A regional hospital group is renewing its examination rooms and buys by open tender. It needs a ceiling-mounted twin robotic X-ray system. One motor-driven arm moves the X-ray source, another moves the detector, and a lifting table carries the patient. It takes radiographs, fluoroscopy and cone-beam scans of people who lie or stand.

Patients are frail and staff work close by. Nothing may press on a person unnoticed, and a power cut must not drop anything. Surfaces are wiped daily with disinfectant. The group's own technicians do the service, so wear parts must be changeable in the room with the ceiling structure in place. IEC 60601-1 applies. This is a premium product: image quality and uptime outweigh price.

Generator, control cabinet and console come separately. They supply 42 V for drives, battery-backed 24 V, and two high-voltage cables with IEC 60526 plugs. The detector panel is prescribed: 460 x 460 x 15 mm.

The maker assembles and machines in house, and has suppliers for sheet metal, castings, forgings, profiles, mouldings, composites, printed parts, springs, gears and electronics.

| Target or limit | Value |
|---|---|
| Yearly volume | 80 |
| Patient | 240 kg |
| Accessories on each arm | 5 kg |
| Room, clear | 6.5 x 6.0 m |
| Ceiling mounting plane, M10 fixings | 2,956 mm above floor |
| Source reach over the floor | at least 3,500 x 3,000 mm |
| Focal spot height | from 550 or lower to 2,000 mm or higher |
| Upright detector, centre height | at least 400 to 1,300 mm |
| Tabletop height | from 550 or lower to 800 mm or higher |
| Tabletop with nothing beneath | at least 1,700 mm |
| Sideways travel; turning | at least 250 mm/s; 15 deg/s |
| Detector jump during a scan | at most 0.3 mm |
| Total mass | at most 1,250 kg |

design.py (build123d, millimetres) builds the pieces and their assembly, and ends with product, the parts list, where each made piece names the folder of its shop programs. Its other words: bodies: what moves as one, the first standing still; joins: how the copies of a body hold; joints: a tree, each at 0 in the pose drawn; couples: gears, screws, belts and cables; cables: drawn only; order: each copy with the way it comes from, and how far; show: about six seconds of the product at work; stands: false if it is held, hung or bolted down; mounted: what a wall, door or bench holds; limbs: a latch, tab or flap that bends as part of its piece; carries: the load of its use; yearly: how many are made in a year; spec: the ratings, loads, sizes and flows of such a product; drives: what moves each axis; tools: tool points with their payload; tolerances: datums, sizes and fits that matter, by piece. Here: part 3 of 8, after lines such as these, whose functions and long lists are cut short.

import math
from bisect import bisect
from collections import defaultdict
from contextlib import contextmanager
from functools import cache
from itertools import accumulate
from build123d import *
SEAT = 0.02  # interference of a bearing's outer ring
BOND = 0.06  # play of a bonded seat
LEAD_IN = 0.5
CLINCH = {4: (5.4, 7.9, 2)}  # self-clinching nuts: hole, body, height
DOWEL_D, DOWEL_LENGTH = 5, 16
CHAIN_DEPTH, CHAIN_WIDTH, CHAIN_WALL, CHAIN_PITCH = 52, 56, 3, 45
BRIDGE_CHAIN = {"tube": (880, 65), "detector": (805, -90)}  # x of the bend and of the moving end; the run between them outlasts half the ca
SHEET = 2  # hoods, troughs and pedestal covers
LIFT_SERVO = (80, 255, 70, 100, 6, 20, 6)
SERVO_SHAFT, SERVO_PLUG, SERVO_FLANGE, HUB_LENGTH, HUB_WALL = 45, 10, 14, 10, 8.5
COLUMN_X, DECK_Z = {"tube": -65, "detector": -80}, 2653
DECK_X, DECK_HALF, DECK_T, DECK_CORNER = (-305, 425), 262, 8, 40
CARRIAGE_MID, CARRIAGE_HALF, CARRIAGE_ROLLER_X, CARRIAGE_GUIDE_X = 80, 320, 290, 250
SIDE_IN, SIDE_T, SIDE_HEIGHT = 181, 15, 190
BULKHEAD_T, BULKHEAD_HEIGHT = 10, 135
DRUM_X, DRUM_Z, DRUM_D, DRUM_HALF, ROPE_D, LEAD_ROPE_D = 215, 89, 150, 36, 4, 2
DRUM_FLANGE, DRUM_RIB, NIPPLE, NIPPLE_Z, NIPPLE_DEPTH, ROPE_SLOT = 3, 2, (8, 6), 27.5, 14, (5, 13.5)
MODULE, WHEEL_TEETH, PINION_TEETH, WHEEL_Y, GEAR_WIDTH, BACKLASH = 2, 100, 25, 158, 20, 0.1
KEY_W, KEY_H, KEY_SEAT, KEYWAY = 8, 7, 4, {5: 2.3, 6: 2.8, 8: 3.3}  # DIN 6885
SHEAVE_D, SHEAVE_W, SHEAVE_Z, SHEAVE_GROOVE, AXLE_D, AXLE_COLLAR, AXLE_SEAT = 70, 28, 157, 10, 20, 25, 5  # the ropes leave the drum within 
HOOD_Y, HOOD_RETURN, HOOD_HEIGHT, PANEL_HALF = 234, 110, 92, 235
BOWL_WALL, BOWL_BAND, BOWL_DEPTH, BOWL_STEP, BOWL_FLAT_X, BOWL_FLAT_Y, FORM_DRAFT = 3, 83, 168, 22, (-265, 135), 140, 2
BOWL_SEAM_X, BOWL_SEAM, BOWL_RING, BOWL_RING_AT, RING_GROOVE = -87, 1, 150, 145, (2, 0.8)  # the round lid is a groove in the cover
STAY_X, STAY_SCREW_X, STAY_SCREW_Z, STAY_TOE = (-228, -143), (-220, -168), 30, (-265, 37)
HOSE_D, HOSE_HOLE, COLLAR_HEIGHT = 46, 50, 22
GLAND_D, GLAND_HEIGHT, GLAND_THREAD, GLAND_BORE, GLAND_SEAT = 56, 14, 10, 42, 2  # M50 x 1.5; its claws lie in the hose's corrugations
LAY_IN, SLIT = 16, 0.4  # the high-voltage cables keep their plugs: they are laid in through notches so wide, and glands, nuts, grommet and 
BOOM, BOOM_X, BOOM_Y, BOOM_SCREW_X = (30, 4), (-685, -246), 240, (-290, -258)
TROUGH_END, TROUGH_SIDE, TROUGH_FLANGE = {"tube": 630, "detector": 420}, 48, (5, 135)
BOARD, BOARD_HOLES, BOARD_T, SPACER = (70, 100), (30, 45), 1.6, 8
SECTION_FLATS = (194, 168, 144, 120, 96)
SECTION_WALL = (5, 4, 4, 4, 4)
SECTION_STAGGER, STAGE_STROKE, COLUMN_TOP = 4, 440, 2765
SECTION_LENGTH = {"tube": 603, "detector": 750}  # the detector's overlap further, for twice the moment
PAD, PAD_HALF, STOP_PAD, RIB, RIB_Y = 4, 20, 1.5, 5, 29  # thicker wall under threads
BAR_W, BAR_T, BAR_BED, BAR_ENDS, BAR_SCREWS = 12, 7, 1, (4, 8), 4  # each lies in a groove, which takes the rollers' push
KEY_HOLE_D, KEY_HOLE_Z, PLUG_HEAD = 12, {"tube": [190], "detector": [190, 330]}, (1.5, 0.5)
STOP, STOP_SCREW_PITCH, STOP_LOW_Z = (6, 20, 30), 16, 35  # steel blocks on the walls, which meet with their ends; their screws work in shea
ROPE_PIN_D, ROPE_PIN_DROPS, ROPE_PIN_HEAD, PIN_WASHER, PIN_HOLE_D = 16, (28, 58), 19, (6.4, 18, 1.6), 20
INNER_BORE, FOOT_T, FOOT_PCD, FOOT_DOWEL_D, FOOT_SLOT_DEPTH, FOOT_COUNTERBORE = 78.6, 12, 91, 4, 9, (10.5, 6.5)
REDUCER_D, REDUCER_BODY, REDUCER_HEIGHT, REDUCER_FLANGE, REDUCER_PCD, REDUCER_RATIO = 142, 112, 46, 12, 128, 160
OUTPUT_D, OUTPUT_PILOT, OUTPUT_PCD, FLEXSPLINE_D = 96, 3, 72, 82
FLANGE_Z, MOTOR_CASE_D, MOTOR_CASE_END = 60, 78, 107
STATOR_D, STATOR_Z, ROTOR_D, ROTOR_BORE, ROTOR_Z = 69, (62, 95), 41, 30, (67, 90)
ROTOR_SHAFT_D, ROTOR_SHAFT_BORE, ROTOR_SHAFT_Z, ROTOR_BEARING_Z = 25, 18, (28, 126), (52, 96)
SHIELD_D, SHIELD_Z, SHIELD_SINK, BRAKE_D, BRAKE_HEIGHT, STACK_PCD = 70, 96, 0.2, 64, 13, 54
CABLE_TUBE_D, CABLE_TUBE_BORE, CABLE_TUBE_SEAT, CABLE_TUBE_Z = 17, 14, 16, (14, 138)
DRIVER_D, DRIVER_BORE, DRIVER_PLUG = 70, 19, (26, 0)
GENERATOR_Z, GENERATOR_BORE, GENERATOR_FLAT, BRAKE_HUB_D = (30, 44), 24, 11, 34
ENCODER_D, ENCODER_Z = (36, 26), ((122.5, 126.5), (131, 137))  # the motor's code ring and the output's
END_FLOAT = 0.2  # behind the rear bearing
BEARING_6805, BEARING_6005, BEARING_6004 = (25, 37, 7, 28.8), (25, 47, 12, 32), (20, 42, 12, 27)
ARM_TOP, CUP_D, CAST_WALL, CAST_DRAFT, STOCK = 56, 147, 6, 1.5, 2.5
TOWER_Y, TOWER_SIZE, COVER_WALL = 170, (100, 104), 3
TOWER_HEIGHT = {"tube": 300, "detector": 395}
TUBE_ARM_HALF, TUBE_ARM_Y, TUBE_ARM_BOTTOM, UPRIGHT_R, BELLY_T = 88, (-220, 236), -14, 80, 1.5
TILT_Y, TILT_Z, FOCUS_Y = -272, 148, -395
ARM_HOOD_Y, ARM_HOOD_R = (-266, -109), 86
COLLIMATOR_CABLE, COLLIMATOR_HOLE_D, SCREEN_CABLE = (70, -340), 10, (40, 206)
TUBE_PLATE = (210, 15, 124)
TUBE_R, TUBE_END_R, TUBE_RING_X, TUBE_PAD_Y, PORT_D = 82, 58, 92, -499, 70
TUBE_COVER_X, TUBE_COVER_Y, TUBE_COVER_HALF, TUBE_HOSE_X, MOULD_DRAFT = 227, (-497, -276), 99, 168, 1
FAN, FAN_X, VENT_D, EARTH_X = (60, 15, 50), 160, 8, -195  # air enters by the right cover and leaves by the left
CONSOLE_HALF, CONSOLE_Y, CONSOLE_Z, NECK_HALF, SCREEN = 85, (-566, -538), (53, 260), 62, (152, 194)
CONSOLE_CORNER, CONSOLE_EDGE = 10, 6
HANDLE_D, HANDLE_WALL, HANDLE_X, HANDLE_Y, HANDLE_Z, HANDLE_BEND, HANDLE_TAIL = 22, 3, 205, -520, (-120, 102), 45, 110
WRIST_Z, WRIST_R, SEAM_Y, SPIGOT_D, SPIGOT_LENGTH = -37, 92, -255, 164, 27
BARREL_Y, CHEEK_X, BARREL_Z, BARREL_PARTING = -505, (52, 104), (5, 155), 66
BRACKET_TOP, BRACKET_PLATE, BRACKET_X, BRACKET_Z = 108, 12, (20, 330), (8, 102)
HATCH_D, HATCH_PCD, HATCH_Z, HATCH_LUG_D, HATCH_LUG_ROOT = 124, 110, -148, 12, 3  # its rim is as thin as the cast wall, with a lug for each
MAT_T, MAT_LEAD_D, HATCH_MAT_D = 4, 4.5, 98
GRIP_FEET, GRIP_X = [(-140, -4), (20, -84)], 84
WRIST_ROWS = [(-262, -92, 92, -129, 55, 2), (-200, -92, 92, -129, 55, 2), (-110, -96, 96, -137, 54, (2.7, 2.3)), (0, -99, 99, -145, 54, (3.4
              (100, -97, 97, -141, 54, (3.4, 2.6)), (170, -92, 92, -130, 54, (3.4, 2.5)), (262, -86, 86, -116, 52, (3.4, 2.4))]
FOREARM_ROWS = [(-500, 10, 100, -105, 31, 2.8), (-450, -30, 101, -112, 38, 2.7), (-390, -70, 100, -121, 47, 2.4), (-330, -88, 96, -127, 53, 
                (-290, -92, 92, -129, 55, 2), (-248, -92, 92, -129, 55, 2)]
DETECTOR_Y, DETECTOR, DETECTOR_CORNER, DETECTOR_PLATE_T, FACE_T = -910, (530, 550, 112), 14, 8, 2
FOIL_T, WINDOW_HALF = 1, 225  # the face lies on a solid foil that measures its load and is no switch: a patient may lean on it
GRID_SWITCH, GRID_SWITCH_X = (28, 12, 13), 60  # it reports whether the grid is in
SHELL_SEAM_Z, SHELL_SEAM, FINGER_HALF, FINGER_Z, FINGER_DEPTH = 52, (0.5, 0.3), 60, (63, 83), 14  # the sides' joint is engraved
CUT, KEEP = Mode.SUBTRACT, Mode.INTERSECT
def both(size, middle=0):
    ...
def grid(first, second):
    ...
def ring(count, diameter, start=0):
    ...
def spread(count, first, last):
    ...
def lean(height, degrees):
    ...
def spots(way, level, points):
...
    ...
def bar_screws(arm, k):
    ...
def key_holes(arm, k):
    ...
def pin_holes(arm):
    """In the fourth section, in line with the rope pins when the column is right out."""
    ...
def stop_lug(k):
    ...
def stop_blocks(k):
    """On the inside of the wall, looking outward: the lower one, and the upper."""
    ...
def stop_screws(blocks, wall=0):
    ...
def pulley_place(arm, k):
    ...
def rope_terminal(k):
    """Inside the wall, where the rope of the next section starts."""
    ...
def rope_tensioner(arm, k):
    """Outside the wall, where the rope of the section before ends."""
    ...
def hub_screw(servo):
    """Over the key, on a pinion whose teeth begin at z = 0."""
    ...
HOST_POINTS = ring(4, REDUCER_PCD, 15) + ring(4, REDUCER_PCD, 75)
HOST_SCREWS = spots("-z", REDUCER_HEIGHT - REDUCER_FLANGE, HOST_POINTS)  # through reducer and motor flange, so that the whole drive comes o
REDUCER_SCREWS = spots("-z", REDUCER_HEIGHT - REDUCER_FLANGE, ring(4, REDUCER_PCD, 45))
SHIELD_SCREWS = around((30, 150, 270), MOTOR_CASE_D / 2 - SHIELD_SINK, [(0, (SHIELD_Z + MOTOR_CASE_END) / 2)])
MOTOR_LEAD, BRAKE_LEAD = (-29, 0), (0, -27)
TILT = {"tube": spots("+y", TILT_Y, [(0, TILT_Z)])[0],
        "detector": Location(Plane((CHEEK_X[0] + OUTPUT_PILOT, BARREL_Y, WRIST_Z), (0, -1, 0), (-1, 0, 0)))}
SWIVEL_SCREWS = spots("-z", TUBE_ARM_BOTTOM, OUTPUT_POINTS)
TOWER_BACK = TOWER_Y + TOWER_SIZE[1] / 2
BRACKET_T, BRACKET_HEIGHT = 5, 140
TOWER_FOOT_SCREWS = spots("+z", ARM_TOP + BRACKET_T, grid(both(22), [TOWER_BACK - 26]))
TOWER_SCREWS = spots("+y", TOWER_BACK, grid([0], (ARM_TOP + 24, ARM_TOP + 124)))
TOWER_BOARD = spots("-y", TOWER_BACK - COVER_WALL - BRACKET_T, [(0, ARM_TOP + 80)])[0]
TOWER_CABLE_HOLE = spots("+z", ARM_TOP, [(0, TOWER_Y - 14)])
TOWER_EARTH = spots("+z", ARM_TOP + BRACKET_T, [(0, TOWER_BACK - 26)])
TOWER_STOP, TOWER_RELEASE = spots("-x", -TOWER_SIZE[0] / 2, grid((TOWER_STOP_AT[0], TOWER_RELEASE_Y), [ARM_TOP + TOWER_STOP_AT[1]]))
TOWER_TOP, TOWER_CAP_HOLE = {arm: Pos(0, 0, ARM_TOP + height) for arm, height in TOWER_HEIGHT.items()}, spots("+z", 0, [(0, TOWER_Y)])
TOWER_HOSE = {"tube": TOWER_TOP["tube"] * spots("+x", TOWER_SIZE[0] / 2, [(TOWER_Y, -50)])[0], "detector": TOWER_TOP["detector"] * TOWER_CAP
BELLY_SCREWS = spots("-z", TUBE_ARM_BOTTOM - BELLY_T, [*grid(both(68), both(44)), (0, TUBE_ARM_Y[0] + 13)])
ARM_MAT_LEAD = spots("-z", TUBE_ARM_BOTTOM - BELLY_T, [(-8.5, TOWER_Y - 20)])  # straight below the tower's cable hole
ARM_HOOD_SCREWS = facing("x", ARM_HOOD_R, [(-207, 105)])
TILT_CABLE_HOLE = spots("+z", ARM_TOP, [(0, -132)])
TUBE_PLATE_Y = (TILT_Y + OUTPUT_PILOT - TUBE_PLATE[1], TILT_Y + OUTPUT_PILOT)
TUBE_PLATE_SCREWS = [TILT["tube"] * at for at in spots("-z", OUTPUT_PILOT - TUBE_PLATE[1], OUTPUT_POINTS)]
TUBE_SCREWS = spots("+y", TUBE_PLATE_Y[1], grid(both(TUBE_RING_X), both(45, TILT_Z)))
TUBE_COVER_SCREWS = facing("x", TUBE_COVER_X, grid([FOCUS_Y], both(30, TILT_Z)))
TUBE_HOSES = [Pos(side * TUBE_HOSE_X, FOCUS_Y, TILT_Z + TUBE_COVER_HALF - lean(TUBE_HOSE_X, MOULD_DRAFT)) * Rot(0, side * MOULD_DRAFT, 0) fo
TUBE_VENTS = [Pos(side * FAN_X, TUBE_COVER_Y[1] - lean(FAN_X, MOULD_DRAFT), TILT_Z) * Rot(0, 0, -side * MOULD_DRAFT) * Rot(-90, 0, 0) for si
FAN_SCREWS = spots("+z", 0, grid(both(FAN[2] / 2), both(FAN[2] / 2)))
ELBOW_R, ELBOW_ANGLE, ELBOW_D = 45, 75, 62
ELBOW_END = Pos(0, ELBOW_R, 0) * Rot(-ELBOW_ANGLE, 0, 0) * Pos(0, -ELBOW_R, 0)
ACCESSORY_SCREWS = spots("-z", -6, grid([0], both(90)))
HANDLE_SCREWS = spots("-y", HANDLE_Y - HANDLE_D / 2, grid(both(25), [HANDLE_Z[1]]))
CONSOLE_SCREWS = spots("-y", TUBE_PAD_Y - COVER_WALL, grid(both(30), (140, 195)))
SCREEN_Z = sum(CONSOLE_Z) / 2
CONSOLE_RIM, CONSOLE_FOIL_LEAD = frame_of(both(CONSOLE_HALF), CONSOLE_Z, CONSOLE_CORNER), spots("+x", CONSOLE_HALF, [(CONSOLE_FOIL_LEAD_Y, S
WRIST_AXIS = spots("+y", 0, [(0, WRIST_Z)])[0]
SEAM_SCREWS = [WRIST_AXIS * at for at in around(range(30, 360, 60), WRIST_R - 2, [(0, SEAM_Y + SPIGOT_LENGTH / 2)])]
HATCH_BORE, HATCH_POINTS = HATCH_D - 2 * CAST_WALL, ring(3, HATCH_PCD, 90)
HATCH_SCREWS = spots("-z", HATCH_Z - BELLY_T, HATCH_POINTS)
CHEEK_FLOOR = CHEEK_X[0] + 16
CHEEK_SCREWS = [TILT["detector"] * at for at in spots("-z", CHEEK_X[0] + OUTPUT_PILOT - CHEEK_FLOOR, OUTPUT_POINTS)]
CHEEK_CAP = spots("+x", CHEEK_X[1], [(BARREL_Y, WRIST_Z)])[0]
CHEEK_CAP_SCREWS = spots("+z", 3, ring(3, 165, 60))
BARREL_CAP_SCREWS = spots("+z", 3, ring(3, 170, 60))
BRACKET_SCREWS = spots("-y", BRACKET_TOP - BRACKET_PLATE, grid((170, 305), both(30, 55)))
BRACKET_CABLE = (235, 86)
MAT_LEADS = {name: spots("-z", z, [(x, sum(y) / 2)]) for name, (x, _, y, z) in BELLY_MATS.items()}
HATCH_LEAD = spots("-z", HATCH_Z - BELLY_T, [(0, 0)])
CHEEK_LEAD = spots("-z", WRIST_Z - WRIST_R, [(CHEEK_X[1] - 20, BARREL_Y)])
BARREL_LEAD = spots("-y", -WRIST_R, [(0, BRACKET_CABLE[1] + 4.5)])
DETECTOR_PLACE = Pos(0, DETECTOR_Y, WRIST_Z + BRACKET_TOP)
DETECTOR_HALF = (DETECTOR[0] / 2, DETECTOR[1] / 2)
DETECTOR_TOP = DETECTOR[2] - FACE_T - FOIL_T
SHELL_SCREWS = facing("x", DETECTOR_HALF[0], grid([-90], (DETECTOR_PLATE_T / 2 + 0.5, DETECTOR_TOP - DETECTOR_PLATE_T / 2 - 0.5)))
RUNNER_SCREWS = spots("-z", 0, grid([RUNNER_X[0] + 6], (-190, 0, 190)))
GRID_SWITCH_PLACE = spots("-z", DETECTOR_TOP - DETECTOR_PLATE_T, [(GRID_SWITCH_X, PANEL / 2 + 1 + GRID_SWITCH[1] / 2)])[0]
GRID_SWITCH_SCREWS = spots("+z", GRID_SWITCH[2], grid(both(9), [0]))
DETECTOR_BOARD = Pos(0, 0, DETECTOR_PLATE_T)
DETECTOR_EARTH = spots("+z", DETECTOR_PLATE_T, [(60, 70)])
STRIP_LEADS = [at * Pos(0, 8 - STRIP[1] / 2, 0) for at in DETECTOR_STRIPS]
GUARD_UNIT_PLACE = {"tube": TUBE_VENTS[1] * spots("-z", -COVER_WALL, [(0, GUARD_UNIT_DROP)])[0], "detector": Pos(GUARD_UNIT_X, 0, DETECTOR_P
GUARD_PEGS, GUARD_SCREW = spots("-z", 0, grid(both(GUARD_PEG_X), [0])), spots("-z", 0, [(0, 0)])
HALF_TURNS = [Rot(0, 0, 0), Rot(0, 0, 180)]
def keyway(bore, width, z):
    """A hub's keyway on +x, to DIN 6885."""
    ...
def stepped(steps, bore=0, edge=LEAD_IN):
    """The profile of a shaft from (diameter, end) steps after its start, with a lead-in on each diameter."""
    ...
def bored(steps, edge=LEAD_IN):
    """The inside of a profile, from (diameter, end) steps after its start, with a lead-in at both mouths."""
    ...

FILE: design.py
@cache
def make_rope_drum():
    rim, flange, rib = DRUM_D / 2 + 5, DRUM_HALF - DRUM_FLANGE, DRUM_RIB / 2
    with BuildPart() as part:
        turned([(0, -DRUM_HALF), (rim, -DRUM_HALF), (rim, -flange), (DRUM_TREAD, -flange), (DRUM_TREAD, -rib), (rim, -rib), (rim, rib), (DRUM_TREAD, rib), (DRUM_TREAD, flange),
                (rim, flange), (rim, DRUM_HALF), (0, DRUM_HALF)])
        turned(bored([-DRUM_HALF, (30, DRUM_HALF)]), CUT)
        keyway(30, KEY_W, both(DRUM_HALF))
        holes(ROPE_POCKETS, 10, NIPPLE_DEPTH - 3.5)
        holes(ROPE_POCKETS, 8.5, NIPPLE_DEPTH)
        for z in both(NIPPLE_Z):
            block(both(ROPE_SLOT[1], DRUM_TREAD), (-DRUM_TREAD, 0), both(ROPE_SLOT[0] / 2, z), mode=CUT)
    return part.part


@cache
def make_lift_wheel():
    with BuildPart() as part:
        prism("z", (0, GEAR_WIDTH), Rot(0, 0, 180 / WHEEL_TEETH) * gear(WHEEL_TEETH))
        turned(bored([0, (28, GEAR_WIDTH)]), CUT)
        keyway(28, KEY_W, (0, GEAR_WIDTH))
    return part.part


def pinion_hub(servo):
    """It slides onto the servo's keyed shaft, and a set screw holds it there."""
    shaft, key = servo[5:]
    turned(stepped([-HUB_LENGTH, (shaft + 2 * HUB_WALL, 1)]))
    turned(bored([-HUB_LENGTH, (shaft, GEAR_WIDTH)]), CUT)
    keyway(shaft, key, (-HUB_LENGTH, GEAR_WIDTH))
    holes(hub_screw(servo), 5, 6, above=1)


@cache
def make_lift_pinion():
    with BuildPart() as part:
        prism("z", (0, GEAR_WIDTH), Rot(0, 0, 180 / PINION_TEETH) * gear(PINION_TEETH))
        pinion_hub(LIFT_SERVO)
    return part.part


@cache
def make_sheave_axle():
    """Each sheave's bearing is pressed on from its own end, against the collar."""
    end, seat, lead, half = SIDE_IN + AXLE_SEAT, AXLE_D + 0.01, LEAD_ROPE_Y - SHEAVE_GROOVE, BEARING_6004[2] / 2
    with BuildPart() as part:
        turned(stepped([-end, (AXLE_D - 0.05, lead - half - 2), (seat, lead + half), (AXLE_COLLAR, -half), (seat, half + 2), (AXLE_D - 0.05, end)]))
        tapped(facing("z", end, [(0, 0)]), 8, 18)
    return part.part


@cache
def make_sheave():
    tread, rim, half = (SHEAVE_D - ROPE_D) / 2, SHEAVE_D / 2 + 3, SHEAVE_W / 2
    with BuildPart() as part:
        turned(sleeve(0, 2 * rim, both(half), LEAD_IN))
        for z in both(SHEAVE_GROOVE):
            turned(sleeve(2 * tread, 2 * rim + 2, both(2.25, z)), CUT)
        turned(bored([-half, (36, -BEARING_6004[2] / 2), (BEARING_6004[1] - SEAT, half)]), CUT)
    return part.part


@cache
def make_hood():
    end, side = CARRIAGE_HALF + SHEET, HOOD_Y + SHEET
    with BuildPart() as part:
        prism("z", (0, HOOD_HEIGHT), strip([(end - HOOD_RETURN, -side), (end, -side), (end, side), (end - HOOD_RETURN, side)], SHEET, 4))
        block((CARRIAGE_HALF, end), both(SIDE_OUT), (HOOD_HEIGHT, SIDE_HEIGHT))
        clear(HOOD_SCREWS, 4, SHEET)
        holes(HOOD_NUTS + STAY_NUTS, CLINCH[4][0], SHEET)
    return part.part


@cache
def make_side_panel():
    with BuildPart() as part:
        prism("y", (-HOOD_Y - 2 * SHEET, -HOOD_Y - SHEET), frame_of(both(PANEL_HALF), (0, HOOD_HEIGHT), 2))
        clear(PANEL_SCREWS, 4, SHEET)
    return part.part


def trough(arm):
    near, far, floor = TROUGH_Y + CHEEK_SIDE + 0.2, TROUGH_Y - CHEEK_SIDE, LOWER_RUN_Z - CHAIN_DEPTH / 2 - 0.3
    side, length = floor + TROUGH_SIDE, TROUGH_END[arm] - BRIDGE_CHAIN[arm][1]
    with BuildPart() as part:
        prism("x", (0, length), strip([(near, side), (near, floor), (far, floor), (far, side)], SHEET, SHEET))
        prism("x", TROUGH_FLANGE, strip([(near + SHEET, side), (near + SHEET, 0), (-DECK_HALF + 22, 0)], SHEET, SHEET))
        clear(TROUGH_SCREWS, 6, SHEET)
        clear(TROUGH_END_SCREWS, 5, SHEET)
        for x in spread(4, *both(90, length - 130)):
            block(both(14, x), both(16, TROUGH_Y), (floor - 5, floor), 3, CUT)
        prism("y", (far - SHEET, far), frame_of((length - 430, length - 290), both(6, LOWER_RUN_Z + 4), 5.9), CUT)
    return part.part


@cache
def make_tube_trough():
    return trough("tube")


@cache
def make_detector_trough():
    with BuildPart() as part:
        add(mirror(trough("detector"), Plane.YZ, mode=Mode.PRIVATE))
    return part.part


def tub(side, front, radius, wall, plan=None):
    """What a side view and a front view, each a path from rim to rim, have in common, with all creases rounded; with wall, the room inside."""
    with BuildPart() as part:
        prism("y", both(1000), shifted(side, radius))
        prism("x", both(1000), shifted(front, radius), KEEP)
        if plan:
            prism("z", (side[0][1] + radius, min(z for _, z in side)), shifted(plan, radius), KEEP, FORM_DRAFT)
        offset(amount=radius - wall)
    return part.part


@cache
def bowl_shape(wall):
    edge, left, right, half = BOWL_RIM - wall, DECK_X[0] + BOWL_STEP, DECK_X[1] - BOWL_STEP, DECK_HALF - BOWL_STEP
    side = [(left - 2, -50), (left, -BOWL_BAND), *[(x, -BOWL_DEPTH) for x in BOWL_FLAT_X], (right + 8, lean(8, BOWL_SLOPE) - BOWL_BAND), (right + 10, -50)]
    front = mirrored([(BOWL_FLAT_Y, -BOWL_DEPTH), (half - 30, 32 - BOWL_DEPTH), (half, -BOWL_BAND), (half + 3, -50)])
    with BuildPart() as part:
        prism("z", (0, wall - BOWL_BAND), frame_of((DECK_X[0] - edge, DECK_X[1] + edge), both(DECK_HALF + edge), DECK_CORNER + edge), taper=FORM_DRAFT)
        fillet(part.edges().group_by(Axis.Z)[0], 9 - wall)
        add(tub(side, front[4:] + front[:4], 30, wall))
        ledge = min(part.faces().filter_by(Plane.XY), key=lambda face: abs(face.center().Z + BOWL_BAND))
        fillet(ledge.inner_wires()[0].edges(), 8 + wall)
    return part.part


@cache
def make_cover_stay():
    (left, right), (toe, knee), bottom = STAY_X, STAY_TOE, BOWL_SCREW_Z - 10
    with BuildPart() as part:
        prism("y", (STAY_Y - SHEET, STAY_Y), [(toe, bottom, 2), (right, bottom, 2), (right, HOOD_HEIGHT, 4), (left, HOOD_HEIGHT, 10), (left, knee, 4), (toe, 4, 4)])
        clear(STAY_FEET + STAY_SCREWS, 4, SHEET)
    return part.part


@cache
def make_hose_boom():
    leg, wall = BOOM
    with BuildPart() as part:
        prism("x", [-x for x in BOOM_X], [(0, 0), (leg, 0), (leg, wall), (wall, wall), (wall, leg), (0, leg)])
        clear(seen_from(BOOM_PLACE, BOOM_SCREWS), 6, wall)
        clear(seen_from(BOOM_PLACE, [place * at for place in RETRACTORS for at in RETRACTOR_SCREWS]), 5, wall)
    return part.part


def bowl_part(side):
    """The cover parts across the column: side 1 is the long part, side -1 the short one."""
    with BuildPart() as part:
        add(bowl_shape(0))
        add(bowl_shape(BOWL_WALL), mode=CUT)
        block(both(500), both(500), (-0.5, 0), mode=CUT)
        prism("z", (-BOWL_DEPTH - 1, -BOWL_BAND), octagon(SECTION_FLATS[0] + 2, 8), CUT)
        holes([*HOSE_OUTLETS.values(), TRUNK_INLET], HOSE_HOLE, 6, above=1)
        block(both(LAY_IN / 2, BOWL_NOTCHES[side].X), both(LAY_IN / 2, BOWL_NOTCHES[side].Y), (-BOWL_NOTCH_DEPTH, 0), mode=CUT)
        clear(BOWL_SCREWS + deeper(STAY_FEET, SHEET), 4, 5, above=1)
        turned(sleeve(*both(RING_GROOVE[0], BOWL_RING), (-1, RING_GROOVE[1])), CUT, BOWL_RAMP * Pos(BOWL_RING_AT, 0, 0))
        block(both(500, BOWL_SEAM_X + side * (500 + BOWL_SEAM / 2)), both(500), (-BOWL_DEPTH, 0), mode=KEEP)
    return part.part


@cache
def make_carriage_cover():
    return bowl_part(1)


@cache
def make_carriage_end_cover():
    return bowl_part(-1)


@cache
def make_column_collar():
    with BuildPart() as part:
        prism("z", (-BOWL_DEPTH - COLLAR_HEIGHT, -BOWL_DEPTH), octagon(SECTION_FLATS[0] + 18, 14))
        fillet(part.edges().group_by(Axis.Z)[0], 4)
        prism("z", (-BOWL_DEPTH - COLLAR_HEIGHT, -BOWL_DEPTH), octagon(SECTION_FLATS[0] + 1.2, 8), CUT)
    return part.part


# ---------------------------------------------------------------- columns

def section_void(k):
    """The inside of a section: grooved for its bars, and thicker under rollers, stops and screws."""
    inside, bed, points = SECTION_FLATS[k] / 2 - SECTION_WALL[k], BAR_W / 2 + 0.05, []
    pad = lambda height, half, middle=0: [(inside, middle - half - 1.5), (inside - height, middle - half, 1), (inside - height, middle + half, 1), (inside, middle + half + 1.5)]
    for face in range(0, 360, 45):
        if face in ROLLER_FACES.get(k, ()):
            path = pad(PAD, PAD_HALF)
        elif face in ROLLER_FACES[k + 1]:
            path = [(inside, -bed), (inside + BAR_BED, -bed), (inside + BAR_BED, bed), (inside, bed)]
        else:
            path = pad(STOP_PAD, STOP[1] / 2 + 2) if face == 0 else []
        if k == 0 and face in (0, 180):
            path = pad(RIB, 5, -RIB_Y) + path + pad(RIB, 5, RIB_Y)
        turn = math.radians(face)
        points += [(x * math.cos(turn) - y * math.sin(turn), x * math.sin(turn) + y * math.cos(turn), *r) for x, y, *r in [*path, (inside, lean(inside, 22.5), 3)]]
    return points

def column_section(arm, k):
    """The innermost has a round bore, which leaves its corners thick enough for the foot's screws."""
    length, wall = SECTION_LENGTH[arm], SECTION_WALL[k] if k < 4 else 13
    with BuildPart() as part:
        prism("z", (0, length), outline(octagon(SECTION_FLATS[k], 7), section_void(k) if k < 4 else circle((0, 0), INNER_BORE)))
        if k > 0:
            holes(column_rollers(arm, k), 8, wall + PAD)
            holes(deeper(stop_screws(stop_lug(k)), STOP[0]), 6, wall + STOP_PAD)
        if k < 4:
            sunk(bar_screws(arm, k), 4, wall)
            holes(key_holes(arm, k), KEY_HOLE_D, wall)
            sunk(stop_screws(stop_blocks(k), wall + STOP_PAD), 6, wall + STOP_PAD)
        if 0 < k < 4:
            sunk([pulley_place(arm, k) * at for at in PULLEY_SCREWS], 3, wall)
        if k < 3:
            sunk([rope_terminal(k) * at for at in deeper(TERMINAL_SCREW, -wall)], 4, wall)
        if k > 1:
            holes([rope_tensioner(arm, k)], 4, wall)
        if k == 0:
            holes([Pos(0, 0, length + DECK_Z - COLUMN_TOP) * at for at in deeper(COLUMN_SCREWS, BULKHEAD_T)], 6, wall + RIB)
        if k == 1:
            tapped(LEAD_ROPE_END[arm], 4, 12)
        if k == 3:
            holes(pin_holes(arm), PIN_HOLE_D, wall + STOP_PAD)
        if k == 4:
            for pin in ROPE_PINS[arm]:
                turned(rope_pin_outline(ROPE_PIN_D, -SECTION_FLATS[k] / 2), CUT, pin)
            tapped(WIRE_END[arm], 4, 12)
            tapped(spots("-z", 0, FOOT_POINTS), 6, 27)
            holes(spots("-z", 0, FOOT_DOWEL_POINTS), FOOT_DOWEL_D, DOWEL_LENGTH / 2 + 2)
    return part.part


@cache
def make_tube_outer_section():
    return column_section("tube", 0)


@cache
def make_tube_second_section():
    return column_section("tube", 1)


@cache
def make_tube_third_section():
    return column_section("tube", 2)


@cache
def make_tube_fourth_section():
    return column_section("tube", 3)


@cache
def make_tube_inner_section():
    return column_section("tube", 4)


@cache
def make_detector_outer_section():
    return column_section("detector", 0)


@cache
def make_detector_second_section():
    return column_section("detector", 1)


@cache
def make_detector_third_section():
    return column_section("detector", 2)


@cache
def make_detector_fourth_section():
    return column_section("detector", 3)


@cache
def make_detector_inner_section():
    return column_section("detector", 4)


def guide_bar(arm):
    with BuildPart() as part:
        block((-BAR_T, 0), both(BAR_W / 2), (BAR_ENDS[0], SECTION_LENGTH[arm] - BAR_ENDS[1]))
        holes(spots("+x", 0, grid([0], BAR_SCREW_Z[arm])), 4, BAR_T)
    return part.part


@cache
def make_tube_guide_bar():
    return guide_bar("tube")


@cache
def make_detector_guide_bar():
    return guide_bar("detector")


@cache
def make_stop_lug():
    with BuildPart() as part:
        block(both(STOP[1] / 2), both(STOP[2] / 2), (0, STOP[0]))
        sunk(stop_screws([Location()]), 6, STOP[0])
    return part.part


@cache
def make_stop_block():
    with BuildPart() as part:
        block(both(STOP[1] / 2), both(STOP[2] / 2), (0, STOP[0]))
        holes(stop_screws([Location()]), 6, STOP[0])
    return part.part


def rope_pin_outline(diameter, end):
    face, head = SECTION_FLATS[4] / 2, ROPE_PIN_HEAD / 2
    return [(0, end), (diameter / 2, end), (diameter / 2, face - head + diameter / 2), (head, face), (0, face)]


@cache
def make_rope_pin():
    """It fills both walls. The whole head bends it with 38 MPa, the drive's peak and the springs together with 175."""
    end = 0.5 - SECTION_FLATS[4] / 2
    with BuildPart() as part:
        turned(rope_pin_outline(ROPE_PIN_D - 0.04, end))
        turned(sleeve(ROPE_PIN_HEAD - 0.6, 2 * ROPE_PIN_HEAD, both(SECTION_FLATS[4])), CUT)  # a land on the head's rim
        chamfer(part.edges().group_by(Axis.Z)[0], LEAD_IN)
        tapped(spots("-z", end, [(0, 0)]), 6, 12)
    return part.part


@cache
def make_column_foot():
    """Eight screws and two dowels hold it under the innermost section; its bore takes the swivel's motor."""
    with BuildPart() as part:
        turned(stepped([-FOOT_T, (REDUCER_D, 0)]))
        turned(bored([-FOOT_T, (MOTOR_CASE_D + 0.1, 0)]), CUT)
        clear(FOOT_SCREWS, 6, FOOT_T)
        holes(FOOT_SCREWS, FOOT_COUNTERBORE[0], 0, above=FOOT_T)
        extrude(dowel_slots(FOOT_DOWEL_POINTS[:1], FOOT_DOWEL_D), -FOOT_SLOT_DEPTH, mode=CUT)
        holes(spots("+z", 0, FOOT_DOWEL_POINTS[1:]), FOOT_DOWEL_D, FOOT_T)
        holes(spots("+z", 0, HOST_POINTS), 6, FOOT_T)
    return part.part


# ---------------------------------------------------------------- joint drive

@cache
def make_motor_housing():
    seat, depth = ROTOR_BEARING_Z[0], REDUCER_HEIGHT + 2
    with BuildPart() as part:
        turned(stepped([REDUCER_HEIGHT, (REDUCER_D, FLANGE_Z), (MOTOR_CASE_D, MOTOR_CASE_END)]))
        turned(bored([REDUCER_HEIGHT, (REDUCER_BODY, depth), (33, seat), (BEARING_6805[1] - SEAT, seat + BEARING_6805[2]), (STATOR_D - 5, STATOR_Z[0]), (STATOR_D, SHIELD_Z), (SHIELD_D, MOTOR_CASE_END)]), CUT)
        clear(deeper(HOST_SCREWS, REDUCER_FLANGE), 6, FLANGE_Z - REDUCER_HEIGHT)
        holes(deeper(REDUCER_SCREWS, REDUCER_FLANGE), 6, FLANGE_Z - REDUCER_HEIGHT)
        sunk(SHIELD_SCREWS, 3, 5, above=2 * SHIELD_SINK)
    return part.part


@cache
def make_end_shield():
    with BuildPart() as part:
        turned(stepped([SHIELD_Z, (SHIELD_D - 0.04, MOTOR_CASE_END)]))
        turned(bored([SHIELD_Z, (BEARING_6805[1] - SEAT, SHIELD_Z + BEARING_6805[2] + END_FLOAT), (33, MOTOR_CASE_END)]), CUT)
        holes(spots("+z", MOTOR_CASE_END, ring(3, STACK_PCD, 90)), 3, MOTOR_CASE_END - SHIELD_Z)
        holes(spots("+z", MOTOR_CASE_END, [MOTOR_LEAD]), 5, MOTOR_CASE_END - SHIELD_Z)
        tapped(deeper(SHIELD_SCREWS, (MOTOR_CASE_D - SHIELD_D) / 2 - SHIELD_SINK), 3, 7, above=0.5)
    return part.part


@cache
def make_rotor_shaft():
    seat, front = ROTOR_SHAFT_D + 0.012, ROTOR_BEARING_Z[0] + BEARING_6805[2]
    with BuildPart() as part:
        turned(stepped([ROTOR_SHAFT_Z[0], (GENERATOR_BORE - BOND, GENERATOR_Z[1]), (ROTOR_SHAFT_D - BOND, ROTOR_BEARING_Z[0] - 1), (seat, front), (28, ROTOR_Z[0] - 4), (34, ROTOR_Z[0]),
                        (ROTOR_BORE - BOND, ROTOR_Z[1] + 2), (28, ROTOR_BEARING_Z[1]), (seat, ROTOR_BEARING_Z[1] + BEARING_6805[2] + 1), (ROTOR_SHAFT_D - BOND, ROTOR_SHAFT_Z[1])], ROTOR_SHAFT_BORE))
        block((GENERATOR_FLAT, ROTOR_SHAFT_D), both(ROTOR_SHAFT_D), (ROTOR_SHAFT_Z[0], GENERATOR_Z[1] + 1), mode=CUT)
    return part.part


@cache
def make_cable_tube():
    with BuildPart() as part:
        turned(stepped([CABLE_TUBE_Z[0], (CABLE_TUBE_D, ENCODER_Z[1][0]), (CABLE_TUBE_SEAT - 0.04, CABLE_TUBE_Z[1])], CABLE_TUBE_BORE, 0.4))
    return part.part


@cache
def make_driver_board():
    with BuildPart() as part:
        turned(sleeve(DRIVER_BORE, DRIVER_D, (0, BOARD_T)))
        holes(spots("+z", BOARD_T, ring(3, STACK_PCD, 90)), 3.2, BOARD_T)
    return part.part


@cache
def make_interface_board():
    with BuildPart() as part:
        block(both(BOARD[0] / 2), both(BOARD[1] / 2), (0, BOARD_T))
        holes(deeper(BOARD_SCREWS, SPACER), 3.2, BOARD_T)
    return part.part


# ---------------------------------------------------------------- both arms

def tower_foot():
    holes(TOWER_CABLE_HOLE, 25, 12)
    holes(deeper(TOWER_FOOT_SCREWS, BRACKET_T), 5, 12)


@cache
def make_board_bracket():
    back = TOWER_BACK - COVER_WALL
    with BuildPart() as part:
        prism("x", both(BOARD[0] / 2 + 2), strip([(TOWER_BACK - 35, ARM_TOP), (back, ARM_TOP), (back, ARM_TOP + BRACKET_HEIGHT)], BRACKET_T, BRACKET_T))
        clear(TOWER_FOOT_SCREWS, 5, BRACKET_T)
        holes(deeper(TOWER_SCREWS, COVER_WALL), 4, BRACKET_T)
        holes(TOWER_EARTH, 5, BRACKET_T)
        holes([TOWER_BOARD * at for at in deeper(BOARD_SCREWS, SPACER + BOARD_T)], 3, BRACKET_T)
    return part.part


def tower_outline(inset):
    return frame_of(both(TOWER_SIZE[0] / 2 - inset), both(TOWER_SIZE[1] / 2 - inset, TOWER_Y), 14 - inset)


def hose_tower(arm):
    with BuildPart() as part:
        prism("z", (ARM_TOP, ARM_TOP + TOWER_HEIGHT[arm] - COVER_WALL), outline(tower_outline(0), tower_outline(COVER_WALL)))
        if arm == "tube":
            holes([TOWER_HOSE[arm]], HOSE_HOLE, COVER_WALL)
        clear(TOWER_SCREWS, 4, COVER_WALL)
        holes([TOWER_STOP, TOWER_RELEASE], 22.5, COVER_WALL)
    return part.part


@cache
def make_tower_cap():
    with BuildPart() as part:
        prism("z", (-COVER_WALL, 0), tower_outline(0))
        chamfer(part.edges().group_by(Axis.Z)[-1], 1.5)
        prism("z", (-COVER_WALL - 8, -COVER_WALL), outline(tower_outline(COVER_WALL + 0.2), tower_outline(2 * COVER_WALL)))
        holes(TOWER_CAP_HOLE, HOSE_HOLE, COVER_WALL)
    return part.part


@cache
def make_tube_tower():
    return hose_tower("tube")


@cache
def make_detector_tower():
    return hose_tower("detector")


def cup_room(top):
    """The cast pocket that takes the swivel's reducer."""
    return [(0, OUTPUT_PILOT), (CUP_D / 2, OUTPUT_PILOT, 3), (CUP_D / 2 + lean(top, CAST_DRAFT), top), (0, top)]


def output_seat(at=Location()):
    """The pilot recess for a reducer's output, and the way for its cable."""
    holes([at], OUTPUT_D, 0, above=OUTPUT_PILOT + 3)
    holes([at], 25, 20)


# ---------------------------------------------------------------- tube arm

@cache
def tube_arm_core():
    """The two pockets under the arm, with their prints."""
    front, back, bottom = TUBE_ARM_Y[0] + 22, TUBE_ARM_Y[1] - 7, TUBE_ARM_BOTTOM - STOCK
    inner, cup = TUBE_ARM_HALF - CAST_WALL - 1, CUP_D / 2 + CAST_WALL + 1
    with BuildPart() as part:
        for half in ([(inner, front, 8), (inner, 12 - cup, 8), (30, -cup, 40)], [(30, cup, 40), (inner, cup - 12, 8), (inner, back, 38)]):
            for end in (ARM_TOP - CAST_WALL, bottom - 30):
                prism("z", (bottom, end), mirrored(half), taper=CAST_DRAFT)
        fillet(part.edges().group_by(Axis.Z)[-1], 3)
    return part.part


@cache
def tube_arm_blank():
    front, back = TUBE_ARM_Y
    bottom, seat, crown = TUBE_ARM_BOTTOM - STOCK, TILT_Y + FLANGE_Z, TILT_Z + UPRIGHT_R
    with BuildPart() as part:
        prism("z", (bottom, ARM_TOP), [(-TUBE_ARM_HALF, front, 10), (TUBE_ARM_HALF, front, 10), (TUBE_ARM_HALF, back, 45), (-TUBE_ARM_HALF, back, 45)], taper=CAST_DRAFT)
        fillet(part.edges().group_by(Axis.Z)[-1], 4)
        with BuildPart():
            prism("y", (front, -110), mirrored([(UPRIGHT_R + 3, ARM_TOP - 5), (UPRIGHT_R - 1, crown, UPRIGHT_R - 2)]))
            prism("x", both(100), [(front + 2.5, ARM_TOP - 5), (seat - 1.5, crown + 1), (seat + 11, crown + 1), (seat + 12, TILT_Z + 30, 20), (-116, ARM_TOP + 6), (-114, ARM_TOP - 5)], KEEP)
            prism("z", (crown + 1, ARM_TOP - 6), frame_of(both(UPRIGHT_R - 5), (seat + 11, -90), 6), CUT, CAST_DRAFT)
        turned(cup_room(ARM_TOP + 1), CUT)
    return part.part


@cache
def make_tube_arm():
    with BuildPart() as part:
        add(tube_arm_blank())
        add(tube_arm_core(), mode=CUT)
        block(both(100), both(300), (TUBE_ARM_BOTTOM - 5, TUBE_ARM_BOTTOM), mode=CUT)
        block(both(100), (TUBE_ARM_Y[0] - 5, TILT_Y + FLANGE_Z), (ARM_TOP + 12, TILT_Z + 100), mode=CUT)
        output_seat()
        block(both(7), both(95), (TUBE_ARM_BOTTOM, TUBE_ARM_BOTTOM + 9), 6.9, CUT)
        sunk(SWIVEL_SCREWS, 8, -TUBE_ARM_BOTTOM)
        holes([TILT["tube"] * Pos(0, 0, FLANGE_Z + 20)], MOTOR_CASE_D + 0.2, 20)
        holes([TILT["tube"] * at for at in spots("-z", FLANGE_Z, HOST_POINTS)], 6, 20)
        holes(TILT_CABLE_HOLE, 20, 12)
        tower_foot()
        tapped(deeper(BELLY_SCREWS, BELLY_T), 4, 8)
        tapped(deeper(ARM_HOOD_SCREWS, ARM_HOOD_R - UPRIGHT_R - 1), 4, 8, above=3)
    return part.part


@cache
def make_belly_plate():
    front, back, half = TUBE_ARM_Y[0] + 1, TUBE_ARM_Y[1] - 1, TUBE_ARM_HALF - 1
    with BuildPart() as part:
        prism("z", (TUBE_ARM_BOTTOM - BELLY_T, TUBE_ARM_BOTTOM), [(-half, front, 9), (half, front, 9), (half, back, 44), (-half, back, 44)])
        clear(BELLY_SCREWS, 4, BELLY_T)
        holes(ARM_MAT_LEAD, MAT_LEAD_D, BELLY_T)
    return part.part


@cache
def make_arm_hood():
    arch = lambda half: mirrored([(half, ARM_TOP), (half, TILT_Z + half + 1, half - 1)])
    with BuildPart() as part:
        prism("y", ARM_HOOD_Y, arch(ARM_HOOD_R + 1))
        prism("y", (ARM_HOOD_Y[0], ARM_HOOD_Y[1] - COVER_WALL), arch(ARM_HOOD_R + 1 - COVER_WALL), CUT)
        posts(deeper(ARM_HOOD_SCREWS, 4), 12, 2)
        clear(ARM_HOOD_SCREWS, 4, 5)
        holes(ARM_HOOD_SCREWS, 8.5, 0, above=2)
        for z in spread(5, 120, 180):
            block(both(35), (ARM_HOOD_Y[1] - COVER_WALL, ARM_HOOD_Y[1]), both(2, z), mode=CUT)  # vents
    return part.part


@cache
def make_tube_plate():
    with BuildPart() as part:
        prism("y", TUBE_PLATE_Y, frame_of(both(TUBE_PLATE[0] / 2), both(TUBE_PLATE[2] / 2, TILT_Z), 10))
        holes([TILT["tube"]], OUTPUT_D, 0, above=OUTPUT_PILOT)
        sunk(TUBE_PLATE_SCREWS, 8, TUBE_PLATE[1])
        sunk(TUBE_SCREWS, 8, TUBE_PLATE[1])
    return part.part


@cache
def tube_cover_shape(wall):
    front, back = TUBE_COVER_Y
    with BuildPart() as part:
        prism("x", (0, TUBE_COVER_X - wall), frame_of((front + wall, back - wall), both(TUBE_COVER_HALF - wall, TILT_Z), 36 - wall), taper=MOULD_DRAFT)
        fillet(part.edges().group_by(Axis.X)[-1], 22 - wall)
    return part.part


@cache
def tube_cover_moulding():
    notches = [(TUBE_COVER_Y[1], TUBE_PLATE[0] / 2 + 1, TUBE_PLATE[2] / 2 + 1), (TUBE_COVER_Y[0], 50, 64)]  # for the tube plate and the console's pad
    with BuildPart() as part:
        add(tube_cover_shape(0))
        add(tube_cover_shape(COVER_WALL), mode=CUT)
        for y, depth, half in notches:
            mouth = half + lean(depth, MOULD_DRAFT)
            prism("y", both(8, y), [(0, TILT_Z - mouth), (depth, TILT_Z - half), (depth, TILT_Z + half), (0, TILT_Z + mouth)], CUT)
        prism("z", both(2 * COVER_WALL, TILT_Z - TUBE_COVER_HALF), [(0, FOCUS_Y - 51), (50, FOCUS_Y - 50, 45), (50, FOCUS_Y + 50, 45), (0, FOCUS_Y + 51)], CUT)
        clear(TUBE_COVER_SCREWS[2:], 4, COVER_WALL)
    return part.part


@cache
def drilled_tube_cover():
    with BuildPart() as part:
        add(tube_cover_moulding())
        holes(spots("-z", TILT_Z - TUBE_COVER_HALF, [COLLIMATOR_CABLE]), COLLIMATOR_HOLE_D, 2 * COVER_WALL)
        holes(TUBE_HOSES[1:], HOSE_HOLE, 2 * COVER_WALL, above=1)
        holes([TUBE_VENTS[1] * at for at in spots("+z", 0, ring(7, 26) + ring(13, 48))], VENT_D, 2 * COVER_WALL, above=1)
    return part.part


@cache
def make_right_tube_cover():
    with BuildPart() as part:
        add(drilled_tube_cover())
        clear([GUARD_UNIT_PLACE["tube"] * at for at in deeper(GUARD_PEGS + GUARD_SCREW, -COVER_WALL)], 4, 2 * COVER_WALL, above=1)
    return part.part


@cache
def make_left_tube_cover():
    with BuildPart() as part:
        add(mirror(drilled_tube_cover(), Plane.YZ, mode=Mode.PRIVATE))
        clear([TUBE_VENTS[0] * at for at in FAN_SCREWS], 4, 2 * COVER_WALL, above=1)
        block((-TUBE_HOSE_X, 0), both(LAY_IN / 2, FOCUS_Y), both(10, TILT_Z + TUBE_COVER_HALF), mode=CUT)
    return part.part


@cache
def make_hose_elbow():
    with BuildPart() as part:
        revolve(Face(circle((0, 0), ELBOW_D), [circle((0, 0), HOSE_D + 3)]), Axis((0, ELBOW_R, 0), (-1, 0, 0)), ELBOW_ANGLE)
        turned(sleeve(HOSE_HOLE + 0.3, ELBOW_D, (0, GLAND_THREAD + 2)), at=ELBOW_END)
    return part.part


HANDLE_PATH = mirrored([(HANDLE_X, HANDLE_Y + HANDLE_TAIL, HANDLE_Z[0]), (HANDLE_X, HANDLE_Y, HANDLE_Z[0]), (HANDLE_X, HANDLE_Y, HANDLE_Z[1])])


@cache
def make_handle():
    with BuildPart() as part:
        with BuildLine() as path:
            FilletPolyline(*HANDLE_PATH, radius=HANDLE_BEND)
        with BuildSketch(Plane(HANDLE_PATH[0], z_dir=(0, -1, 0))):
            Circle(HANDLE_D / 2)
            Circle(HANDLE_D / 2 - HANDLE_WALL, mode=CUT)
        sweep(path=path.wire())
        clear(HANDLE_SCREWS, 6, HANDLE_D + 1, above=1)
    return part.part

@cache
def make_console():
    front, back = CONSOLE_Y
    neck = (CONSOLE_Z[0] + 10, CONSOLE_Z[1] - 6)
    with BuildPart() as part:
        prism("y", CONSOLE_Y, CONSOLE_RIM)
        fillet(part.edges().group_by(Axis.Y)[-1], CONSOLE_EDGE)
        prism("y", (back, TUBE_PAD_Y), frame_of(both(NECK_HALF), neck, 14))
        prism("y", (front, front + 8), frame_of(both(SCREEN[0] / 2 + 0.3), both(SCREEN[1] / 2 + 0.3, SCREEN_Z), 3), CUT)
        prism("y", (front, back - COVER_WALL), frame_of(both(SCREEN[0] / 2 - 7), both(SCREEN[1] / 2 - 7, SCREEN_Z), 6), CUT)
        prism("y", (front, TUBE_PAD_Y - COVER_WALL), frame_of(both(NECK_HALF - COVER_WALL), (neck[0] + COVER_WALL, neck[1] - COVER_WALL), 11), CUT)
        prism("x", both(NECK_HALF), [(HANDLE_Y - 14, HANDLE_Z[1] - 13.5, 12), (TUBE_PAD_Y, HANDLE_Z[1] - 13.5), (TUBE_PAD_Y, HANDLE_Z[1] + 13.5), (HANDLE_Y - 14, HANDLE_Z[1] + 13.5, 12)], CUT)
        clear(CONSOLE_SCREWS, 5, COVER_WALL)
        holes(spots("+y", TUBE_PAD_Y, [SCREEN_CABLE]), 12, COVER_WALL)
        holes(CONSOLE_FOIL_LEAD, MAT_LEAD_D, CONSOLE_HALF - NECK_HALF)
    return part.part


@cache
def make_handle_root():
    with BuildPart() as part:
        loft([Plane.YZ.offset(x) * outline(frame_of(both(wide), both(high), wide - 1)) for x, wide, high in ((0, 17, 44), (18, 16.5, 34), (38, 16, 20), (62, 15.5, 16))])
        prism("x", (0, 62), [(-HANDLE_D / 2 - 0.3, -HANDLE_D / 2 - 0.3, 11), (20, -HANDLE_D / 2 - 0.3), (20, HANDLE_D / 2 + 0.3), (-HANDLE_D / 2 - 0.3, HANDLE_D / 2 + 0.3, 11)], CUT)
    return part.part


@cache
def make_accessory_rail():
    with BuildPart() as part:
        prism("y", both(122), [(-8, 0, 0.5), (12, 0, 0.5), (12, -17, 1), (2, -17, 0.5), (2, -14, 0.5), (7, -14, 0.5), (7, -6, 0.5), (-8, -6, 0.5)])
        clear([Pos(-3, 0, 0) * at for at in ACCESSORY_SCREWS], 4, 6)
    return part.part


# ---------------------------------------------------------------- detector arm

def wedge(axis, level, side, middle=WRIST_Z):
    """Removes all beyond a cast face, which leans back both ways from the parting."""
    slope = lean(200, CAST_DRAFT)
    prism(axis, both(700), [(level, middle), (level - side * slope, middle + 200), (level + side * 300, middle + 200), (level + side * 300, middle - 200), (level - side * slope, middle - 200)], CUT)


@cache
def wrist_blank():
    with BuildPart() as part:
        add(along_y(WRIST_ROWS, end=(70, "dome")))
        prism("z", (WRIST_Z + 1, ARM_TOP + STOCK), frame_of(both(TOWER_SIZE[0] / 2 + 4), both(TOWER_SIZE[1] / 2 + 4, TOWER_Y), 16), taper=CAST_DRAFT)
        turned([(0, WRIST_Z), (CUP_D / 2 + 10, WRIST_Z), (CUP_D / 2 + 10 - lean(ARM_TOP - WRIST_Z, CAST_DRAFT), ARM_TOP, 2), (0, ARM_TOP)])
        turned([(0, HATCH_Z - STOCK), (HATCH_D / 2, HATCH_Z - STOCK), (HATCH_D / 2 + lean(60, CAST_DRAFT), HATCH_Z + 60), (0, HATCH_Z + 60)])
        turned(cup_room(ARM_TOP + 1), CUT)
        wedge("x", SEAM_Y - 2 * STOCK, -1)
    return part.part


@cache
def wrist_core():
    with BuildPart() as part:
        add(along_y(WRIST_ROWS, CAST_WALL, end=(70, "dome")))
        block(both(100), (SEAM_Y - 50, SEAM_Y + SPIGOT_LENGTH + 5), (-150, 80), mode=CUT)
        turned(sleeve(0, SPIGOT_D - 2 * STOCK, (SEAM_Y - 60, SEAM_Y + 50)), at=WRIST_AXIS)
        block(both(TOWER_SIZE[0] / 2 - 5), both(TOWER_SIZE[1] / 2 - 5, TOWER_Y), (WRIST_Z, ARM_TOP - 8), 10)
        turned([(0, TUBE_ARM_BOTTOM), (CUP_D / 2 + CAST_WALL + 1, TUBE_ARM_BOTTOM, 8), (CUP_D / 2 + CAST_WALL + 2, ARM_TOP), (0, ARM_TOP)], CUT)
        with BuildSketch(Plane.XY.offset(HATCH_Z - STOCK)):
            Circle(HATCH_BORE / 2)
            with Locations(*HATCH_POINTS):
                Circle(HATCH_LUG_D / 2, mode=CUT)
            for way in both(HATCH_LUG_ROOT):  # in and out again rounds the lugs' roots
                offset(amount=way)
        extrude(amount=40, taper=-CAST_DRAFT)
        turned([(0, HATCH_Z - 40), (HATCH_BORE / 2 - 2, HATCH_Z - 40), (HATCH_BORE / 2, HATCH_Z - STOCK), (0, HATCH_Z - STOCK)])
        holes(spots("+x", 100, GRIP_FEET), 34, 100 - GRIP_X + 14)
    return part.part


@cache
def make_wrist_housing():
    with BuildPart() as part:
        add(wrist_blank())
        add(wrist_core(), mode=CUT)
        block(both(100), (SEAM_Y - 20, SEAM_Y), (-150, 80), mode=CUT)
        block(both(70), both(70, TOWER_Y), (ARM_TOP, ARM_TOP + 5), mode=CUT)
        block(both(70), both(70), (HATCH_Z - 5, HATCH_Z), mode=CUT)
        turned(sleeve(0, SPIGOT_D, (SEAM_Y, SEAM_Y + SPIGOT_LENGTH + 6)), CUT, WRIST_AXIS)
        output_seat()
        sunk(SWIVEL_SCREWS, 8, -TUBE_ARM_BOTTOM)
        tower_foot()
        sunk(SEAM_SCREWS, 6, 12, above=3)
        tapped(deeper(HATCH_SCREWS, BELLY_T), 4, 8)
        holes(spots("+x", GRIP_X, GRIP_FEET), 26, 0, above=20)
        holes(spots("+x", GRIP_X, GRIP_FEET), 6, 16)
        holes(MAT_LEADS["Wrist mat"] + MAT_LEADS["Heel mat"], MAT_LEAD_D, 25, above=2)
    return part.part


@cache
def make_hatch():
    with BuildPart() as part:
        turned(sleeve(0, HATCH_D, (HATCH_Z - BELLY_T, HATCH_Z)))
        clear(HATCH_SCREWS, 4, BELLY_T)
        holes(HATCH_LEAD, MAT_LEAD_D, BELLY_T)
    return part.part


NOTCH_Y = BARREL_Y + WRIST_R + 5


@cache
def forearm_blank():
    inner, outer = CHEEK_X[0], CHEEK_X[1] + 2 * STOCK
    with BuildPart() as part:
        add(along_y(FOREARM_ROWS))
        wedge("x", SEAM_Y + 2 * STOCK, 1)
        turned(sleeve(0, 2 * WRIST_R, (inner - CHEEK_X[1], outer - CHEEK_X[1])), at=CHEEK_CAP)
        turned(sleeve(0, SPIGOT_D + 2 * STOCK, (SEAM_Y - 5, SEAM_Y + SPIGOT_LENGTH + 2 * STOCK)), at=WRIST_AXIS)
        wedge("x", SEAM_Y + SPIGOT_LENGTH + 2 * STOCK - 0.1, 1)
        wedge("y", outer - 0.1, 1)
        for reach in both(100):
            prism("z", (WRIST_Z, WRIST_Z + reach), frame_of((-200, inner + 0.1), (BARREL_Y - 200, NOTCH_Y), 6), CUT, -CAST_DRAFT)
    return part.part


@cache
def forearm_core():
    with BuildPart() as part:
        add(along_y(FOREARM_ROWS, CAST_WALL))
        block((-200, CHEEK_X[0] + 10), (BARREL_Y - 200, NOTCH_Y + 9), (-150, 80), 10, CUT)
        block(both(100), (SEAM_Y - 12, SEAM_Y + 50), (-150, 80), mode=CUT)
        turned(sleeve(0, 156, (-60, CHEEK_FLOOR - CHEEK_X[1])), CUT, CHEEK_CAP)
        turned(sleeve(0, 150, (CHEEK_FLOOR - CHEEK_X[1], 50)), at=CHEEK_CAP)
        turned(sleeve(0, SPIGOT_D - 20, (SEAM_Y - 30, SEAM_Y + 80)), at=WRIST_AXIS)
    return part.part


@cache
def make_forearm():
    with BuildPart() as part:
        add(forearm_blank())
        add(forearm_core(), mode=CUT)
        block((CHEEK_X[1], 120), (BARREL_Y - 100, SEAM_Y), (-150, 80), mode=CUT)
        block(both(100), (SEAM_Y + SPIGOT_LENGTH, 0), (-150, 80), mode=CUT)
        turned(sleeve(SPIGOT_D - 0.1, 220, (SEAM_Y, 0)), CUT, WRIST_AXIS)
        output_seat(TILT["detector"])
        sunk(CHEEK_SCREWS, 8, 15)
        holes(MAT_LEADS["Forearm mat"] + CHEEK_LEAD, MAT_LEAD_D, 25, above=2)
        holes(deeper(SEAM_SCREWS, WRIST_R - 2 - SPIGOT_D / 2), 6, 12)
        tapped([CHEEK_CAP * at for at in deeper(CHEEK_CAP_SCREWS, 3)], 3, 8)
    return part.part


def dished_cap(radius, height, edge, screws):
    with BuildPart() as part:
        turned([(radius - 15, 0), (radius, 0), (radius, height, edge), (0, height), (0, height - COVER_WALL), (radius - 15, height - COVER_WALL, min(6, height - 5))])
        clear(screws, 3, 3)
        holes(screws, 6.5, 0, above=height)
        with Locations(*[Pos(at.position) * Rot(0, 0, math.degrees(math.atan2(at.position.Y, at.position.X))) for at in screws]):
            Box(15, 6.5, height, align=(Align.MIN, Align.CENTER, Align.MIN), mode=CUT)
    return part.part


@cache
def make_cheek_cap():
    return dished_cap(WRIST_R - 1, 9, 7, CHEEK_CAP_SCREWS)


@cache
def make_barrel_cap():
    return dished_cap(WRIST_R - 2.3, 26, 20, BARREL_CAP_SCREWS)


@cache
def barrel_casting():
    near, far = BARREL_Z[0], BARREL_Z[1] + STOCK
    back = lambda z: lean(abs(z - BARREL_PARTING), CAST_DRAFT)
    plate = frame_of(BRACKET_X, (BRACKET_TOP - BRACKET_PLATE, BRACKET_TOP + 2 * STOCK), 3)
    rib = [(60, 40), (100, 68, 30), (BRACKET_X[1] - 30, BRACKET_TOP - 20), (BRACKET_X[1] - 12, BRACKET_TOP - 10), (60, BRACKET_TOP - 10)]
    with BuildPart() as part:
        turned([(0, near), (WRIST_R - back(near), near, 3), (WRIST_R, BARREL_PARTING), (WRIST_R - back(far), far), (0, far)])
        for z, thin in zip(BRACKET_Z, both(5, BARREL_PARTING)):
            prism("z", (BARREL_PARTING, z), [*plate[1:], (BRACKET_X[0], 80), (58, 62), (84, BRACKET_TOP - BRACKET_PLATE, 12)], taper=CAST_DRAFT)
            prism("z", (BARREL_PARTING, thin), rib, taper=CAST_DRAFT)
        turned([(0, near), (83.5, near), (82, FLANGE_Z - STOCK, 4), (0, FLANGE_Z - STOCK)], CUT)
        turned([(0, FLANGE_Z + 12), (78, FLANGE_Z + 12, 5), (80.5, far), (0, far)], CUT)
    return part.part


@cache
def make_barrel():
    with BuildPart() as part:
        add(barrel_casting())
        block((0, 400), (BRACKET_TOP, 130), (0, 150), mode=CUT)
        turned(sleeve(0, 200, (BARREL_Z[1], BARREL_Z[1] + 5)), CUT)
        turned(sleeve(0, REDUCER_D + 4, (FLANGE_Z - 5, FLANGE_Z)), CUT)
        turned(sleeve(0, MOTOR_CASE_D + 0.2, (FLANGE_Z, FLANGE_Z + 15)), CUT)
        holes(spots("-z", FLANGE_Z, HOST_POINTS), 6, 12)
        tapped(spots("+z", BARREL_Z[1], [(at.position.X, at.position.Y) for at in BARREL_CAP_SCREWS]), 3, 8)
        sunk(BRACKET_SCREWS, 8, BRACKET_PLATE + 1, above=1.5)
        holes(spots("+y", BRACKET_TOP, [BRACKET_CABLE]), 16, 15)
        holes(spots("+x", 100, [(35, BRACKET_CABLE[1])]), 12, 40)
        holes(BARREL_LEAD, MAT_LEAD_D, 20)
    return part.part


def detector_outline(inset):
    return frame_of(both(DETECTOR_HALF[0] - inset), both(DETECTOR_HALF[1] - inset), DETECTOR_CORNER - inset)


def on_detector(places):
    """Places of the barrel, as the detector has them."""
    return seen_from(DETECTOR_PLACE, [TILT["detector"] * at for at in places])


@cache
def make_detector_base():
    with BuildPart() as part:
        prism("z", (0, DETECTOR_PLATE_T), detector_outline(SHEET))
        holes(on_detector(deeper(BRACKET_SCREWS, BRACKET_PLATE)), 8, DETECTOR_PLATE_T)
        holes(on_detector(spots("-y", BRACKET_TOP, [BRACKET_CABLE])), 16, DETECTOR_PLATE_T)
        sunk([turn * at for turn in HALF_TURNS for at in RUNNER_SCREWS], 5, DETECTOR_PLATE_T)
        holes([DETECTOR_BOARD * at for at in deeper(BOARD_SCREWS, SPACER + BOARD_T)], 3, DETECTOR_PLATE_T)
        tapped([turn * at for turn in HALF_TURNS for at in deeper(SHELL_SCREWS[::2], SHEET)], 3, 8)
        holes(DETECTOR_EARTH, 5, DETECTOR_PLATE_T)
        holes(STRIP_LEADS, 4.5, DETECTOR_PLATE_T)
        clear([GUARD_UNIT_PLACE["detector"] * at for at in deeper(GUARD_PEGS, -DETECTOR_PLATE_T)], 4, DETECTOR_PLATE_T)
        sunk([GUARD_UNIT_PLACE["detector"] * at for at in deeper(GUARD_SCREW, -DETECTOR_PLATE_T)], 4, DETECTOR_PLATE_T)
    return part.part


@cache
def make_detector_frame():
    with BuildPart() as part:
        prism("z", (DETECTOR_TOP - DETECTOR_PLATE_T, DETECTOR_TOP), outline(detector_outline(SHEET), frame_of(both(WINDOW_HALF), both(WINDOW_HALF), 10)))
        tapped([turn * at for turn in HALF_TURNS for at in deeper(SHELL_SCREWS[1::2], SHEET)], 3, 8)
        holes([GRID_SWITCH_PLACE * at for at in deeper(GRID_SWITCH_SCREWS, GRID_SWITCH[2])], 3, DETECTOR_PLATE_T)
    return part.part


@cache
def make_detector_face():
    with BuildPart() as part:
        prism("z", (DETECTOR[2] - FACE_T, DETECTOR[2]), detector_outline(SHEET + 0.3))
    return part.part


FINGER_OPENING = frame_of(both(FINGER_HALF), FINGER_Z, 8)
